**Product:** skateboard truck, the axle assembly that carries two wheels under a street board and steers it when the rider leans.

**Who and why**
- Street skaters on decks 205 to 210 mm wide, buying through skate shops.
- They want predictable steering, a truck that slides on rails and ledges, and a fair price.

**Volume and cost**
- 60,000 trucks a year.
- Works cost at most €9 per truck, packed.

**Must fit**
- Deck: four 10-32 screws, 41.3 mm apart across the board and 54 mm along it.
- Wheels: 52 mm diameter, up to 32 mm wide, each on two 608 bearings (8 x 22 x 7 mm) with a 10 mm spacer.
- The common skate tool, with 9/16, 1/2 and 3/8 in sockets.

**Targets**
- With the deck leaned 15°, the axle steers 12 to 17°.
- The deck leans at least 15° each way before metal meets metal.
- Carries a 113 kg rider standing on one truck, and takes a 3,000 N landing without permanent bending.
- Axle centre no more than 57 mm from the deck.
- Nothing sticks out past the sides of a 205 mm deck.
- No more than 450 g without wheels.
- No fastener stands above the face that slides on a rail.
- The rider can set the steering stiffness with the skate tool, and the setting holds.
- Soft or wearing parts can be renewed at home.

**Environment**
- Outdoors: grit, puddles, knocks, and sliding on concrete and steel.

**Maker**
- A light-metal foundry with drilling jigs and hand assembly.
- No machining centres.
- Its ovens can't heat-treat light-metal castings, so that work goes out.

The designer's answer:

**From lean to steer**

The steering target sets the geometry, so I start there. If the axle beam turns about a line sloping at an angle to the deck, then tan(steer) = sin(lean) × tan(slope). At 15° of lean, a 35° slope gives 10°, too little, and 55° gives 20°, too much. A 45° slope gives 14.5°, near the middle of the 12 to 17° band.

Something must form that line and bring the beam back to centre. One way is a hinge pin at 45° with springs beside it. That needs bored bearings in two castings, springs and their stops, and every landing goes through metal on metal. The other way is a ball-like pivot at one end of the line and an eye clamped between two rubber bushings at the other. The bushings locate, cushion and centre, and one nut on the bolt through them sets the stiffness. It has fewer bored fits, which suits the €9, and I take it.

The pivot sits 40 mm from the eye. The bolt, the kingpin, tilts 15° toward the pivot, so it lies 60° off the steering line. At 23° of hanger turn, which is 17° of deck lean, it then tilts 20° in the eye. An upright kingpin would tilt only 16°, and the bushings would resist less.

**Keeping the bolt off the rail**

The kingpin reaches 20.8 mm above the eye's middle. An axle straight above the eye, at the 18 mm I want, would run into it. So the axle goes 21 mm behind, and a bowl-shaped scoop in the hanger gives the nut, washer and socket room to move. The axle comes out 51.1 mm from the baseplate's underside, and 56.1 mm from the deck with the 5 mm riser pad between them. The kingpin's tip lies about 3 mm under the top of the hanger, and slightly less with the nut two turns tighter.

**What a landing asks**

For standing I use 1,112 N, the 113 kg rider on one truck. The 3,000 N landing is the harder case.

Each wheel is centred 12 mm outside the hanger's end. The axle there is 7.94 mm thick, so 1,500 N × 12 mm / 49 mm³ = 367 MPa. If one wheel takes it all, that doubles to about 730 MPa. I choose 42CrMo4 hardened to about 34 HRC, which yields near 900 MPa.

In the hanger I look 30 mm from the middle, just outside the scoop. Counting only the 18.8 mm round beam with the axle's hole through it, 1,500 × 51.5 / 630 = about 120 MPa, or twice that if one wheel takes it all. The webs under the beam, left out here, lower both figures. A356 aluminium yields at about 185 MPa after T6 treatment, but only about 90 MPa as cast. So T6 is not optional, although it has to be sent out.

The axle lies almost over the pivot, so the pivot takes about nine tenths of the load, 2,700 N. About 1,000 N of that acts across its arm. Where the arm is 14.5 mm thick, 20 mm up, bending and compression add to about 85 MPa.

**Two castings and a cast-in axle**

A hanger cut from solid would start as a block of over a kilogram, and this shop has no machining centre. Pressure die casting traps gas, which blisters in T6. Gravity die casting suits both the foundry and 60,000 a year, for hanger and baseplate alike. It asks for draft, fillets and a clean parting.

The axle could be pressed into a drilled bore, but a straight 139 mm hole is slow to drill and a press fit can work loose. I cast the hanger round the axle instead, with two knurled bands to grip it, and the cost aim settles this. The steel must be tempered at about 580 °C so that the pour and T6 don't soften it. The axle's seats are ground from 8.2 mm wire before casting.

The baseplate has a 5.6 mm flange, 54 × 77 mm, and a spine with two bosses. Its four 5.3 mm holes, 41.3 mm apart across the board and 54 mm along it, fit the deck's 10-32 screws. One boss has a face square to the kingpin. The other has a blind 16 mm socket for the pivot's cup. A pocket on the deck side takes the kingpin's head and saves metal. Both castings are powder coated with the bores and the axle masked.

**The stack on the kingpin**

The 9/16 in socket points to a 3/8-24 UNF kingpin, cold headed in boron steel 23MnB4. Splines pressed into the baseplate take the nut's torque. Should they strip, the hexagon head is 16.5 mm over its corners, between pocket walls about 15.5 mm apart, so it still can't turn.

Both bushings are 24.6 mm polyurethane, 92A. Poured ones are the dearer kind, so the cost aim decides for injection moulding. The lower is a 13.2 mm barrel. The upper is a 10.5 mm cone, narrow enough at the top for a washer that clears the scoop. The nut squeezes each by 0.8 mm, so the stack stays tight until the nut has been backed off 1.5 turns. Drawn steel cup washers hold the rubber's outer ends and seats in the hanger hold the inner ones.

The pivot runs in a moulded polyurethane cup that keeps the castings apart.

**Bought parts and assembly**

I buy thin nylon-insert locknuts, 3/8-24 and 5/16-24, two axle washers, and the four 10-32 deck screws with their locknuts. The 5/16 in axle slides into the 8 mm bearings and its nut fits the 1/2 in socket. Each axle end stands out 32.5 mm. Two bearings, spacer, washer and nut use 31.1 mm.

1. Press the kingpin into the coated baseplate from the deck side, then push in the pivot cup.
2. Fit the lower washer and the barrel bushing.
3. Lower the hanger's eye over the kingpin and guide the pivot into the cup.
4. Fit the cone bushing, upper washer and nut.
5. Add a washer and nut to each axle end.
6. Pack the truck with its riser pad and deck screws, with which the rider clamps the pad under the baseplate.

**Check against the brief**

The test for wheel rub called for below holds up the release.

- Steering: met, 14.5° at 15° of lean.
- Lean before metal contact: to be tested. It is laid out for 17°, where I estimate about 1 mm between upper washer and hanger. The pivot only just clears the cup's lip there.
- Rider and landing: the axle's sum holds even on one wheel, the hanger's with both wheels loaded. On one wheel the hanger's round beam comes to about 245 MPa against 185, so its section must be worked out again with the webs, and thickened if it still yields. That landing, the baseplate, the cup and the whole truck are then to be tested.
- Axle height: met, 56.1 mm on the riser pad.
- Width: met with the deck level, which is how trucks are matched to decks, 204 mm over the axle. In a full lean things do stick out: the axle's centre swings 26 mm from the steering line, so one end with its nut comes to about 106.5 mm from the deck's centreline, 4 mm past its side. The wheel, its outer face 97.5 mm from the middle of the axle and its rim up to 52 mm from the steering line, reaches 97.5 × cos 23° + 52 × sin 23° = 110 mm. Trucks as wide as their deck all do this, and a shorter axle would be too narrow for these decks. But the brief makes no exception for leaning, so this stays open: whoever set the brief must say whether it counts, and if it does, hanger and axle must get shorter.
- Mass: not shown yet. I estimate about 420 g against the 450 g allowed, of which the riser pad is about 20 g. That is heavy for this width and too close for an estimate, so it needs weighing.
- Fasteners below the sliding face: met, by at least about 2.5 mm.
- Stiffness setting: met by the one nut. A full turn of thread stands past its nylon ring. How long it holds is to be tested.
- Renewal at home: met for bushings and cup. The kingpin needs a press.
- Outdoor use: to be tested. Grinding will strip the hanger's coating.
- Cost: not costed, so the €9 isn't shown, and the packed truck must be priced before release. The cast-in axle, moulded bushings and bought nuts serve it. The riser pad and deck screws add to it.

With the baseplate straight on a flat deck, a 52 × 32 mm wheel would come within a few tenths of a millimetre of it at 15° of lean. Rub can stop the wheel and throw the rider, and by 17° the two would overlap by almost 3 mm. So a 5 mm riser pad, die-cut from HDPE sheet, goes between baseplate and deck. It leaves about 2 mm at 17° and puts off the rub until about 18.5°. Only the packed bushings end the lean, so the loaded truck must be leaned as far as it goes to prove that the wheel stays free.

An 11 mm deck, the pad, the 5.6 mm flange and a 6 mm nut take 27.6 mm, too much for 1 in deck screws. Four 1 1/4 in ones with locknuts are packed with each truck, and the box warns against leaving the pad out.

I accept some trade-offs. The last 2.5 mm of each outer bearing sits over thread. The lower washer overhangs its narrow boss. The deck nuts nearest the pivot lie close behind the hanger, so a socket must go on leaning slightly away from it.

design.py (build123d, millimetres) builds the pieces and their assembly, and ends with product, the parts list, where each made piece names the folder of its shop programs. Its other words: bodies: what moves as one, the first standing still; joins: how the copies of a body hold; joints: a tree, each at 0 in the pose drawn; order: each copy with the way it comes from, and how far; show: about six seconds of the product at work; stands: false if it is held, hung or bolted down; mounted: what a wall, door or bench holds; comes_out: pulls right out; flexes: a piece that bends as the hinge; bends: pressed aside as the other moves; part_of: the larger machine; carries: the load of its use; yearly: how many are made in a year; spec: the ratings, loads, sizes and flows of such a product; turn: leaves its place by turning; tolerances: datums, sizes and fits that matter, by piece.

FILE: design.py
"""Street skateboard truck, 139 mm, standing on its riser pad."""
from math import cos, radians, sin, tan

from build123d import *


DRAFT, SOFT_DRAFT = 3, 1  # castings; mouldings
STEER_SLOPE = 45  # of the line from pivot to eye, against the deck
STEER = 23  # the hanger's turn each way: the deck leans 17 degrees and the axle steers 16
UNF_PITCH, TIP_CHAMFER = 25.4 / 24, 0.7

# Kingpin, 3/8-24 UNF x 2 in, and its locknut for a 9/16 in socket
KINGPIN_D, KINGPIN_TILT, KINGPIN_PROUD = 9.525, 15, 1.2  # a full turn of thread stands past the nylon ring
KINGPIN_L, KINGPIN_THREAD = 50.8, 16
SPLINE_D = 9.7  # drawn plain at their mean diameter; the crests are rolled up to 10 and cut into the hole
HEAD_D, HEAD_AF, HEAD_H, HEAD_R = 16.7, 14.3, 4, 0.5  # trimmed to a hexagon, which can't turn between the pocket's walls
KINGPIN_NUT_AF, KINGPIN_NUT_H = 14.3, 6.8
TURNS_OFF, TURNS_ON = 7.5, 2  # of the nut, from its setting

# Bushings at their free height, and their cup washers
BUSHING_D, LOWER_H, UPPER_H, CONE_D = 24.6, 13.2, 10.5, 21.5
BUSHING_BORE, BUSHING_EDGE, CONE_TOP_D, CONE_CHAMFER = 9.8, 1.8, 16.5, 2.3
PRELOAD = 0.8  # the nut squeezes each bushing by this much
LOWER_STRIP, UPPER_STRIP, WASHER_BEND = 1.21, 1.52, 2.5  # 18 and 16 gauge: the upper washer overhangs its nut
WASHER_HOLE = 10
LOWER_WASHER = (28.6, 4.2, 8, LOWER_STRIP)  # diameter, height, the rim's angle from the axis, thickness
UPPER_WASHER = (23.4, 3.1, 42, UPPER_STRIP)

AXLE_D, AXLE_L, AXLE_THREAD = 7.938, 204, 11
AXLE_WIRE, GROUND_X, GROUND_RAMP = 8.2, 62, 1  # the seats are ground down from the wire, from inside the casting outward
KNURL_X, KNURL_L = 20, 15  # two knurls key the axle in the casting
AXLE_NUT_AF, AXLE_NUT_H = 12.7, 6.3
RING_D, RING_BORE, RING_T, RING_X = 12, 8.1, 0.8, 90.2

# Baseplate; its holes are the standard deck pattern, 1 5/8 x 2 1/8 in, for 10-32 screws
PLATE_W, PLATE_T, PLATE_CORNER, PLATE_EDGE = 54, 5.6, 5, 1.4
PLATE_L = 77
RISER_T = 5  # the pad under the baseplate keeps the wheel about 2 mm off the deck at 17 degrees of lean
HOLE_D, HOLE_SINK, HOLES_ACROSS, HOLES_ALONG, HOLES_Y = 5.3, 6, 41.3, 54, -4.5
SPINE_FRONT_W, SPINE_BACK_W, FOOT_R, KNEE_Z, KNEE_R, BOSS_R = 20, 29, 1.5, 8.5, 4, 2
BOSS_Y, BOSS_Z, BOSS_FRONT, BOSS_BACK = -19.5, 24.5, 16.5, 14  # the kingpin's foot, and the seat before and behind it
SADDLE, SADDLE_R, CREST = 12, 4, 11.5  # the sloping face before and behind the socket
KINGPIN_HOLE, KINGPIN_SINK = 9.6, 10.8
POCKET_W, POCKET_FRONT, POCKET_BACK, POCKET_CORNER, POCKET_R = 16.4, -35, 1, 4, 0.6  # the kingpin's head comes in on the slant
POCKET_ROOF = [(-9, 14), (-2, 8), (6, 8)]  # y, z behind the kingpin's head

# Hanger, about the middle of its eye: z along the kingpin, y toward the pivot
HANGER_W, END_R, END_EDGE, COLLAR_D, COLLAR_L = 139, 8.2, 1.3, 11.5, 1  # a bearing's inner ring meets the collar
AXLE_Y, AXLE_Z = 21, 18  # set back so far that 2.5 mm of metal covers the axle in the oval
SEAT_D = 25.2  # the ring stands 2.5 mm round the lower bushing and 2 round the upper
WEB, EYE_D, SEAT_H, SEAT_R = 3.2, 15, 8, 0.5
NOSE_Y, CROWN_Z = -16, 29.3  # slight flats where the gate and the riser are ground off
CROWN_SHIFT = Vector(-2.2, 1.4)  # of the beam's centre, for each mm that its radius grows
BEAM_END = HANGER_W / 2 - COLLAR_L
WING_EDGE, WING_HOLLOW, WING_END = 2.5, 0.008, 46  # past WING_END the section fades into a round
GUSSET, VAULT_Y = 5, (16, 20)
# x, the beam's radius, the wing's edge (y, top, underside); the last three, the vault's z and the gusset's edge (y, z)
SECTIONS = [
    (0, 9.6, -16.5, 2.8, -4, -5.7, 29, -11),
    (7, 9.6, -15.7, 2.8, -4, -5.7, 29, -9.5),
    (13, 9.6, -11.4, 3.2, -4, -4.7, 29, -5),
    (18, 9.6, -5, 4.2, -2.3, 0.5, 29, -2),
    (23, 9.5, 0.8, 6.5, 0.8, 6.5, 29, 0.5),
    (30, 9.4, 4.6, 10, 4.5, 9.8, 29, 3.5),
    (38, 9.3, 6.8, 13.3, 7.2, 10.3, 28.8, 6),
    (46, 9.2, 8.2, 16, 8.9, 9.8, 27.2, 8.5),
    (54, 9.1, 9.1, 18, 9.8, 9.5, 26.2, 10),
    (61, 8.8, 10, 19, 10.1, 9.5, 26.3, 10.5),
    (BEAM_END, END_R, 11.5, 19, 11, 9.5, 26.5, 11),
]
# The scoop, an ellipse at each height: z, half width, half depth; it clears the washer at full steer with the nut tightened
SCOOP = [(3.1, 10, 10), (4.1, 15, 12.8), (7.5, 18.5, 13.9), (12, 21, 14.2), (17, 23.5, 14.4), (22, 25.8, 14.6), (27, 27.8, 14.8), (32, 29.5, 15)]
SCOOP_EDGE = 2
OVAL_W, OVAL_H, OVAL_Y, OVAL_Z, OVAL_BEVEL = 18.5, 6.4, 15.2, AXLE_Z, 3.5  # the oval in the scoop's wall
OVAL_R = 6.6  # its face is round about the axle

# Pivot and cup
PIVOT_REACH, PIVOT_TILT = 40, 38  # from the eye; its arm's angle from the kingpin
PIVOT_Y, PIVOT_Z = PIVOT_REACH * cos(radians(STEER_SLOPE - KINGPIN_TILT)), -PIVOT_REACH * sin(radians(STEER_SLOPE - KINGPIN_TILT))
PIVOT_D, ARM_D, ARM_L, ARM_R = 11, 16, 26, 2
SOCKET_D, SOCKET_MOUTH, SOCKET_TIP, DRILL_POINT = 16, 5.5, 8.8, 118  # mouth and tip from the pivot's centre
CUP_GRIP, CUP_FLAT = 0.5, 1  # the cup wedges in the socket; the flat stands off the drill's point
CUP_PLAY = 0.6  # across the free cup: the socket takes 0.3 of it, and the pivot's powder coat 0.16
CUP_FLARE = 10  # degrees a side: the pivot sways 8.6 at full steer

# Heights of the stack above the boss, along the kingpin; it is kept low, with the tip 3 mm under the grinding face
EYE_AT = LOWER_STRIP + LOWER_H - PRELOAD + WEB / 2
UPPER_AT = EYE_AT + WEB / 2 - PRELOAD
NUT_AT = UPPER_AT + UPPER_H + UPPER_STRIP
GRIP = KINGPIN_L - (NUT_AT + KINGPIN_NUT_H + KINGPIN_PROUD)
SPLINE_L = GRIP - 0.5  # with its run-out it fills the hole
SOCKET_FLOOR = SOCKET_TIP - SOCKET_D / 2 / tan(radians(DRILL_POINT / 2))
SLOPE, SOFT_SLOPE = tan(radians(DRAFT)), tan(radians(SOFT_DRAFT))

BOSS = Location((0, BOSS_Y, BOSS_Z), (-KINGPIN_TILT, 0, 0))
HEAD, EYE = BOSS * Pos(0, 0, -GRIP), BOSS * Pos(0, 0, EYE_AT)
AXLE_IN_HANGER = Location((0, AXLE_Y, AXLE_Z), (0, 90, 0))
PIVOT_IN_HANGER = Location((0, PIVOT_Y, PIVOT_Z), (PIVOT_TILT, 0, 0))
AXLE, PIVOT = EYE * AXLE_IN_HANGER, EYE * PIVOT_IN_HANGER
MOUTH = PIVOT * Pos(0, 0, SOCKET_MOUTH)
DECK_HOLES = [(i * HOLES_ACROSS / 2, HOLES_Y + j * HOLES_ALONG / 2, PLATE_T) for i in (-1, 1) for j in (-1, 1)]
ON_PAD = Pos(0, 0, RISER_T)  # the frames above start at the baseplate's underside; in the assembly it stands on the pad


def on_slope(frame, y):
    """The point y along a slanted face, as (y, z) of the baseplate."""
    point = (frame * Pos(0, y, 0)).position
    return point.Y, point.Z


def baseplate_casting():
    end = PLATE_L / 2
    with BuildPart() as pocket:
        with BuildSketch(Pos(0, (POCKET_FRONT + POCKET_BACK) / 2)):
            RectangleRounded(POCKET_W, POCKET_BACK - POCKET_FRONT, POCKET_CORNER)
        extrude(amount=BOSS_Z, taper=DRAFT)
        with BuildSketch(Plane.YZ) as roof:  # square to the kingpin where its head bears
            Polygon((-end, 0), (end, 0), *POCKET_ROOF[::-1], on_slope(HEAD, POCKET_W / 2), on_slope(HEAD, -BOSS_FRONT), align=None)
            fillet(roof.vertices().sort_by(Axis.X)[2:5], BOSS_R)
        extrude(amount=PLATE_W, both=True, mode=Mode.INTERSECT)
        fillet(pocket.edges().sort_by(Axis.Z)[-1], POCKET_R)
    with BuildPart() as plate:
        with BuildSketch():  # flange
            Rectangle(PLATE_W, PLATE_L + 10)
        extrude(amount=PLATE_T, taper=DRAFT)
        with BuildSketch():  # the spine that carries both bosses
            front, back, y = SPINE_FRONT_W / 2, SPINE_BACK_W / 2, end + 3
            Polygon((-front, -y), (front, -y), (back, y), (-back, y), align=None)
        extrude(amount=2 * BOSS_Z, taper=DRAFT)
        fillet(plate.edges(Select.NEW).sort_by(SortBy.LENGTH)[-2:], FOOT_R)
        with BuildSketch(Plane.YZ):  # side view: pivot boss, saddle, kingpin boss
            knee = end - KNEE_Z * SLOPE
            with BuildLine():
                FilletPolyline((end, 0), (knee, KNEE_Z), on_slope(MOUTH, CREST), on_slope(MOUTH, -SADDLE), on_slope(BOSS, BOSS_BACK),
                               on_slope(BOSS, -BOSS_FRONT), (-knee, KNEE_Z), (-end, 0), radius=[KNEE_R, BOSS_R, SADDLE_R, BOSS_R, BOSS_R, KNEE_R])
                Line((-end, 0), (end, 0))
            make_face()
        extrude(amount=PLATE_W, both=True, mode=Mode.INTERSECT)
        fillet(plate.edges().filter_by(Axis.Z, tolerance=2 * DRAFT).filter_by(lambda e: e.length > PLATE_T), PLATE_CORNER)
        fillet(plate.edges().filter_by(Axis.Y).group_by(Axis.Z)[-1], PLATE_EDGE)  # runs on over both bosses
        add(pocket, mode=Mode.SUBTRACT)
    return plate.part


def make_baseplate():
    with BuildPart() as plate:
        add(baseplate_casting())
        with Locations(*DECK_HOLES):
            CounterSinkHole(HOLE_D / 2, HOLE_SINK / 2, counter_sink_angle=90)
        with BuildSketch(HEAD * Rot(90, 0, 0)):  # kingpin hole
            hole, sink = KINGPIN_HOLE / 2, KINGPIN_SINK / 2
            Polygon((0, 0), (sink, 0), (hole, sink - hole), (hole, GRIP), (0, GRIP), align=None)
        revolve(axis=Axis(HEAD), mode=Mode.SUBTRACT)
        with BuildSketch(PIVOT * Rot(90, 0, 0)):  # socket
            Polygon((0, -SOCKET_TIP), (SOCKET_D / 2, -SOCKET_FLOOR), (SOCKET_D / 2, SOCKET_MOUTH), (0, SOCKET_MOUTH), align=None)
        revolve(axis=Axis(PIVOT), mode=Mode.SUBTRACT)
    return plate.part


def beam_round(radius):
    """Twenty poles, from the back over the top, whose spline is the beam's circle."""
    centre = Vector(AXLE_Y, AXLE_Z) + CROWN_SHIFT * (radius - END_R)
    return [centre + Vector(radius * 3 / (2 + cos(radians(18))), 0).rotate(Axis.Z, 18 * k) for k in range(20)]


def hanger_section(x, radius, nose, top, under, vault, keel_y, keel_z):
    """A closed spline across the hanger: over the beam, down the wing, round its edge, through the vault and up the gusset."""
    beam = beam_round(radius)
    brow, chin, keel = Vector(nose + 0.5, top), Vector(nose + 0.5, under), Vector(keel_y, keel_z)
    hollow = (brow + beam[7]) / 2 - (0, WING_HOLLOW * (beam[7].X - nose) ** 2)
    wing = [hollow, brow + (hollow - brow).normalized() * WING_EDGE, brow, Vector(nose - 0.1, (top + under) / 2), chin, chin + (WING_EDGE, 0)]
    gusset = [keel - (GUSSET, 0), *[keel + (beam[0] - keel) * part for part in (0, 0.25, 0.65)]]
    fade = (max(abs(x) - WING_END, 0) / (BEAM_END - WING_END)) ** 2
    poles = [p + (q - p) * fade for p, q in zip([*beam[:8], *wing, *[Vector(y, vault) for y in VAULT_Y], *gusset], beam)]
    return Wire([Edge.make_bspline([(x, p.X, p.Y) for p in poles], range(21), 3, periodic=True)])


def oval_window():
    """The oval's recess, bevelled at 45 degrees."""
    with BuildPart() as window:
        for out in (-1, OVAL_BEVEL):
            with BuildSketch(Plane((0, OVAL_Y - out, OVAL_Z), (1, 0, 0), (0, -1, 0))):
                Ellipse(OVAL_W / 2 + out, OVAL_H / 2 + out)
        loft()
    return window.part


def hanger_casting():
    """The hanger's outside, with no room for the axle."""
    with BuildPart() as scoop:
        for z, half_width, half_depth in SCOOP:
            with BuildSketch(Plane.XY.offset(z)):
                Ellipse(half_width, half_depth)
        loft()
    with BuildPart() as arm:
        with BuildSketch(Plane.XZ):
            with BuildLine():
                tip = CenterArc((0, 0), PIVOT_D / 2, -90, 90)
                Polyline(tip @ 1, (PIVOT_D / 2, SOCKET_MOUTH), (ARM_D / 2, ARM_L), (0, ARM_L), tip @ 0)
            make_face()
        revolve()
    window = oval_window()
    with BuildPart() as oval_floor:
        with Locations(AXLE_IN_HANGER):
            Cylinder(OVAL_R, 2 * OVAL_W)
        add(window, mode=Mode.INTERSECT)
    with BuildPart() as hanger:
        sections = [hanger_section(-x, *sizes) for x, *sizes in SECTIONS[:0:-1]] + [hanger_section(*row) for row in SECTIONS]
        add(Solid.make_loft(sections))
        fillet(hanger.faces().filter_by(Axis.X).edges(), END_EDGE)
        with Locations(*[AXLE_IN_HANGER * Rot(turn, 0, 0) * Pos(0, 0, BEAM_END + COLLAR_L / 2) for turn in (0, 180)]):
            Cone(COLLAR_D / 2 + COLLAR_L, COLLAR_D / 2, COLLAR_L)
        add(scoop, mode=Mode.SUBTRACT)
        fillet(hanger.edges(Select.NEW), SCOOP_EDGE)
        add(PIVOT_IN_HANGER * arm.part)
        fillet(hanger.edges(Select.NEW), ARM_R)
        with BuildSketch(Plane.XZ) as seats:  # the eye and both bushing seats
            eye, seat, floor = EYE_D / 2, SEAT_D / 2, WEB / 2
            Polygon((0, 0), (eye, 0), (eye + WEB * SLOPE, floor), (seat, floor), (seat + SEAT_H * SLOPE, floor + SEAT_H), (0, floor + SEAT_H), align=None)
            fillet(seats.vertices().group_by(Axis.Y)[1], SEAT_R)
            mirror(about=Plane.XZ)
        revolve(mode=Mode.SUBTRACT)
        fillet(hanger.edges(Select.NEW).filter_by(lambda e: abs((e @ 0.5).Z) > floor + 2 * SEAT_R and e.geom_type == GeomType.BSPLINE), SEAT_R)
        add(window, mode=Mode.SUBTRACT)
        add(oval_floor)
        split(bisect_by=Plane.ZX.offset(NOSE_Y))
    return hanger.part


def make_hanger():
    with BuildPart() as hanger:
        add(hanger_casting())
        add(AXLE_IN_HANGER * make_axle(), mode=Mode.SUBTRACT)
        split(bisect_by=Plane.XY.offset(CROWN_Z), keep=Keep.BOTTOM)
    return hanger.part


def make_axle():
    r, wire, end = AXLE_D / 2, AXLE_WIRE / 2, AXLE_L / 2
    with BuildPart() as axle:
        with BuildSketch(Plane.XZ):
            Polygon((0, 0), (wire, 0), (wire, GROUND_X - GROUND_RAMP), (r, GROUND_X), (r, end), (0, end), align=None)
            mirror(about=Plane.XZ)
        revolve()
        chamfer(axle.faces().filter_by(Axis.Z).edges(), TIP_CHAMFER)
    return axle.part


def make_kingpin():
    """From the face under its head."""
    r, spline = KINGPIN_D / 2, SPLINE_D / 2
    with BuildPart() as pin:
        with BuildSketch(Plane.XZ) as outline:
            Polygon((0, -HEAD_H), (HEAD_D / 2, -HEAD_H), (HEAD_D / 2, 0), (spline, 0), (spline, SPLINE_L), (r, GRIP),
                    (r, KINGPIN_L), (0, KINGPIN_L), align=None)
            fillet(outline.vertices().filter_by(lambda v: v.X > r and v.Y < 1), HEAD_R)
        revolve()
        with BuildSketch():
            RegularPolygon(HEAD_AF / 2, 6, major_radius=False)
        extrude(amount=KINGPIN_L, both=True, mode=Mode.INTERSECT)
        chamfer(pin.faces().sort_by(Axis.Z)[-1].edges(), TIP_CHAMFER)
    return pin.part


def cup_faces(d, height, flare, strip):
    """A cup washer's outer and inner face, each as its corner and its rim (r, z)."""
    a = radians(flare)
    rim = Vector(d / 2, height - strip * sin(a))
    corner = Vector(rim.X - rim.Y * tan(a), 0)
    return (corner, rim), (corner + (-strip * tan(radians(45 - flare / 2)), strip), rim + (-strip * cos(a), strip * sin(a)))


def cup_washer(sizes):
    (outer, inner), strip = cup_faces(*sizes), sizes[-1]
    with BuildPart() as washer:
        with BuildSketch(Plane.XZ):
            with BuildLine():
                FilletPolyline((0, 0), *outer, radius=WASHER_BEND + strip)
                FilletPolyline((0, strip), *inner, radius=WASHER_BEND)
                Polyline(outer[1], (outer[1].X, inner[1].Y), inner[1])  # the trimmed rim
                Line((0, 0), (0, strip))
            make_face()
        revolve()
        Hole(WASHER_HOLE / 2)
    return washer.part


def make_lower_cup_washer():
    return cup_washer(LOWER_WASHER)


def make_upper_cup_washer():
    return cup_washer(UPPER_WASHER)


def make_lower_bushing():
    """A barrel, from the end that lies in the washer."""
    r, bore, draft = BUSHING_D / 2, BUSHING_BORE / 2, LOWER_H * SOFT_SLOPE
    with BuildPart() as bushing:
        with BuildSketch(Plane.XZ) as outline:
            Polygon((bore, 0), (r - draft, 0), (r, LOWER_H), (bore + draft, LOWER_H), align=None)
            fillet(outline.vertices().group_by(Axis.Y)[0].sort_by(Axis.X)[-1], BUSHING_EDGE)
        revolve()
    return bushing.part


def make_upper_bushing():
    """A bulging cone, from the wide end that lies in the hanger."""
    r, bore, shoulder = BUSHING_D / 2, BUSHING_BORE / 2, UPPER_H - CONE_CHAMFER
    with BuildPart() as bushing:
        with BuildSketch(Plane.XZ):
            with BuildLine():
                side = TangentArc((r, 0), (CONE_D / 2, shoulder), tangent=(-SOFT_SLOPE, 1))
                Polyline(side @ 1, (CONE_TOP_D / 2, UPPER_H), (bore, UPPER_H), (bore + UPPER_H * SOFT_SLOPE, 0), side @ 0)
            make_face()
        revolve()
    return bushing.part


def make_pivot_cup():
    """From the pivot's centre: the tip rests in its bed, the mouth flares, and it widens outside so that it wedges in the socket."""
    with BuildPart() as cup:
        with BuildSketch(Plane.XZ):
            with BuildLine():
                bed = CenterArc((0, CUP_PLAY / 2), (PIVOT_D + CUP_PLAY) / 2, -90, 90 - CUP_FLARE)
                flare = PolarLine(bed @ 1, SOCKET_MOUTH - (bed @ 1).Y, 90 - CUP_FLARE, length_mode=LengthMode.VERTICAL)
                Polyline(flare @ 1, ((SOCKET_D + CUP_GRIP) / 2, SOCKET_MOUTH), (SOCKET_D / 2, -SOCKET_FLOOR), (0, -SOCKET_TIP), bed @ 0)
            make_face()
        revolve()
        split(bisect_by=Plane.XY.offset(CUP_FLAT - SOCKET_TIP))
    return cup.part


def make_locknut(thread, flats, height):
    """A thin nylon-insert nut, from the face that bears."""
    bore, crown, corner, hexagon = thread / 2, flats / 2 - 0.2, flats / 2 / cos(radians(30)) + 0.1, 0.65 * height
    with BuildPart() as nut:
        with BuildSketch():
            RegularPolygon(flats / 2, 6, major_radius=False)
        extrude(amount=height)
        with BuildSketch(Plane.XZ) as outline:
            Polygon((bore, 0), (crown, 0), (corner, 0.8), (corner, hexagon - 0.8), (crown, hexagon), (crown, height),
                    (bore + 0.6, height), (bore + 0.6, height - 0.5), (bore, height - 0.5), align=None)
            fillet(outline.vertices().group_by(Axis.Y)[-1].sort_by(Axis.X)[-1], 1.4)
        revolve(mode=Mode.INTERSECT)
    return nut.part


def make_riser_pad():
    """Die-cut from sheet, with the baseplate's outline and holes."""
    with BuildPart() as pad:
        with BuildSketch():
            RectangleRounded(PLATE_W, PLATE_L, PLATE_CORNER)
            with Locations(*[(x, y) for x, y, z in DECK_HOLES]):
                Circle(HOLE_D / 2, mode=Mode.SUBTRACT)
        extrude(amount=RISER_T)
    return pad.part


def make_axle_washer():
    with BuildPart() as washer:
        with BuildSketch():
            Circle(RING_D / 2)
            Circle(RING_BORE / 2, mode=Mode.SUBTRACT)
        extrude(amount=RING_T)
    return washer.part


if __name__ == "__main__":
    axle_washer, axle_nut = make_axle_washer(), make_locknut(AXLE_D, AXLE_NUT_AF, AXLE_NUT_H)
    ends = [ON_PAD * AXLE, ON_PAD * AXLE * Rot(180, 0, 0)]
    assembly = Compound(children=[
        ON_PAD * make_baseplate(),  # Baseplate-1
        Location() * make_riser_pad(),  # Riser pad-1
        ON_PAD * HEAD * Rot(0, 0, 30) * make_kingpin(),  # Kingpin-1
        ON_PAD * PIVOT * make_pivot_cup(),  # Pivot cup-1
        ON_PAD * BOSS * make_lower_cup_washer(),  # Lower cup washer-1
        ON_PAD * BOSS * Pos(0, 0, LOWER_STRIP) * make_lower_bushing(),  # Lower bushing-1
        ON_PAD * EYE * make_hanger(),  # Hanger-1
        ON_PAD * AXLE * make_axle(),  # Axle-1
        ON_PAD * BOSS * Pos(0, 0, UPPER_AT) * make_upper_bushing(),  # Upper bushing-1
        ON_PAD * BOSS * Pos(0, 0, NUT_AT) * Rot(180, 0, 0) * make_upper_cup_washer(),  # Upper cup washer-1
        ON_PAD * BOSS * Pos(0, 0, NUT_AT) * make_locknut(KINGPIN_D, KINGPIN_NUT_AF, KINGPIN_NUT_H),  # Kingpin locknut-1
        *[end * Pos(0, 0, RING_X) * axle_washer for end in ends],  # Axle washer
        *[end * Pos(0, 0, AXLE_L / 2 - AXLE_NUT_H) * axle_nut for end in ends],  # Axle locknut
    ])


def unf(male, d, start, end):
    return {"male": male, "d": d, "pitch": UNF_PITCH, "from": [0, 0, start], "to": [0, 0, end]}


UP_KINGPIN, UP_PIVOT = Axis(BOSS).direction, Axis(PIVOT).direction
RIDER = 1112  # newtons: 113 kg on one truck

product = {
    "name": "Skateboard truck, 139 mm",
    "yearly": 60000,
    "part_of": "skateboard",
    "stands": False,
    "mounted": ["Baseplate-1", "Riser pad-1"],  # the deck screws go through both

    "pieces": {
        # Both castings are A356-T6, sent out for the heat treatment and then powder coated; only the alloy is named here
        "Baseplate": {"folder": "baseplate", "material": "aluminium A356", "finish": "black paint"},
        "Hanger": {"folder": "hanger", "material": "aluminium A356", "finish": "#ff2aa8 paint"},
        "Axle": {"folder": "axle", "material": "alloy steel 42CrMo4", "finish": "nickel",
                 "threads": [unf(True, AXLE_D, s * (AXLE_L / 2 - AXLE_THREAD), s * AXLE_L / 2) for s in (1, -1)]},
        "Kingpin": {"folder": "kingpin", "material": "bolt steel 23MnB4", "finish": "yellow zinc",
                    "threads": [unf(True, KINGPIN_D, KINGPIN_L - KINGPIN_THREAD, KINGPIN_L)]},
        # Polyurethane of the injection-moulding kind: 92A for the bushings, 95A for the cup
        "Pivot cup": {"folder": "pivot_cup", "material": "TPU", "finish": "black plastic"},
        "Lower bushing": {"folder": "lower_bushing", "material": "TPU", "finish": "#529c08 plastic"},
        "Upper bushing": {"folder": "upper_bushing", "material": "TPU", "finish": "#529c08 plastic"},
        "Lower cup washer": {"folder": "lower_cup_washer", "material": "steel DC01", "finish": "zinc steel"},
        "Upper cup washer": {"folder": "upper_cup_washer", "material": "steel DC01", "finish": "zinc steel"},
        "Riser pad": {"folder": "riser_pad", "material": "HDPE", "finish": "black plastic"},
        "Kingpin locknut": {"bought": "thin nylon-insert lock nut 3/8-24 UNF", "material": "steel", "finish": "zinc steel", "grams": 5,
                            "threads": [unf(False, KINGPIN_D, 0, KINGPIN_NUT_H - 0.5)]},
        "Axle locknut": {"bought": "thin nylon-insert lock nut 5/16-24 UNF", "material": "steel", "finish": "zinc steel", "grams": 4,
                         "threads": [unf(False, AXLE_D, 0, AXLE_NUT_H - 0.5)]},
        "Axle washer": {"bought": "bearing washer 8.1 x 12 x 0.8, brass-plated steel", "material": "steel", "finish": "brass", "grams": 0.4},
    },

    "bodies": {
        "base": ["Baseplate-1", "Riser pad-1"],
        # Until wheels are fitted the axle washers slide between hanger and nuts, and the nuts hold by their nylon rings alone
        "hanger": ["Hanger-1", "Axle-1", "Axle washer-1", "Axle washer-2", "Axle locknut-1", "Axle locknut-2"],
        "nut": ["Kingpin locknut-1", "Upper cup washer-1"],  # the washer follows the nut but need not turn with it
    },
    "joins": [
        ["Kingpin-1", "Baseplate-1", "press"],  # the splines take the nut's torque, the head its pull
        ["Pivot cup-1", "Baseplate-1", "press"],  # the pivot shuts it in
        ["Hanger-1", "Axle-1", "overmould"],  # the hanger is cast round the axle, not put on it
    ],
    "joints": [
        # The hanger rocks about the line from its pivot to its eye; it floats between both bushings, which centre it again
        {"name": "steer", "type": "hinge", "on": "base", "moves": "hanger", "at": (ON_PAD * PIVOT).position,
         "axis": (EYE.position - PIVOT.position).normalized(), "range": [-STEER, STEER], "flexes": "Upper bushing-1"},
        # The nut comes off, or tightens by two turns to stiffen the steering; its nylon ring keeps the setting
        {"name": "tighten", "type": "screw", "on": "base", "moves": "nut", "at": (ON_PAD * BOSS).position, "axis": -UP_KINGPIN,
         "pitch": UNF_PITCH, "range": [-360 * TURNS_OFF, 360 * TURNS_ON], "comes_out": True},
    ],
    # There is no metal stop: the turn ends as the bushings pack
    "bends": [["Lower bushing-1", "Hanger-1"], ["Pivot cup-1", "Hanger-1"]],
    "order": [
        {"put": ["Baseplate-1"]},
        {"put": ["Kingpin-1"], "from": -UP_KINGPIN, "travel": 60},
        {"put": ["Pivot cup-1"], "from": UP_PIVOT, "travel": 25},
        {"put": ["Lower cup washer-1"], "from": UP_KINGPIN, "travel": 45},
        {"put": ["Lower bushing-1"], "from": UP_KINGPIN, "travel": 45},
        {"group": "hanger", "steps": [{"put": ["Axle-1"]}, {"put": ["Hanger-1"], "from": UP_KINGPIN, "travel": 45}]},
        # The eye goes down over the kingpin, then the pivot is swung into its cup
        {"put": ["@hanger"], "turn": {"at": (ON_PAD * EYE * Pos(0, 60, 0)).position, "axis": [1, 0, 0], "angle": -8}, "path": [UP_PIVOT * 4, UP_KINGPIN * 30]},
        {"put": ["Upper bushing-1"], "from": UP_KINGPIN, "travel": 35},
        {"put": ["Upper cup washer-1"], "from": UP_KINGPIN, "travel": 25},
        {"put": ["Kingpin locknut-1"], "from": UP_KINGPIN, "travel": 25},
        {"put": ["Axle washer-1"], "from": [1, 0, 0], "travel": 20},
        {"put": ["Axle locknut-1"], "from": [1, 0, 0], "travel": 15},
        {"put": ["Axle washer-2"], "from": [-1, 0, 0], "travel": 20},
        {"put": ["Axle locknut-2"], "from": [-1, 0, 0], "travel": 15},
        # Packed loose, and clamped under the baseplate by the deck screws
        {"put": ["Riser pad-1"], "from": [0, 0, -1], "travel": 20},
    ],
    "show": [
        {"move": {"steer": 20}, "seconds": 1.2},
        {"move": {"steer": -20}, "seconds": 2.2},
        {"move": {"steer": 0}, "seconds": 1.2},
        {"move": {"tighten": 270}, "seconds": 1.4},
    ],
    "tolerances": {
        "Kingpin": {"features": [{"at": [SPLINE_D / 2, 0, SPLINE_L / 2], "size": [0, 0.1]}]},  # never slack in the reamed hole
        "Axle": {"features": [{"at": [AXLE_D / 2, 0, s * (HANGER_W + AXLE_L) / 4], "size": "h8"} for s in (1, -1)]},  # bearing seats
    },
    "carries": [{"on": ["Axle-1"], "newtons": RIDER}],
    "spec": {"size": [AXLE_L, PLATE_L, 68], "grams": 420, "use": "vehicle, outdoor"},
}
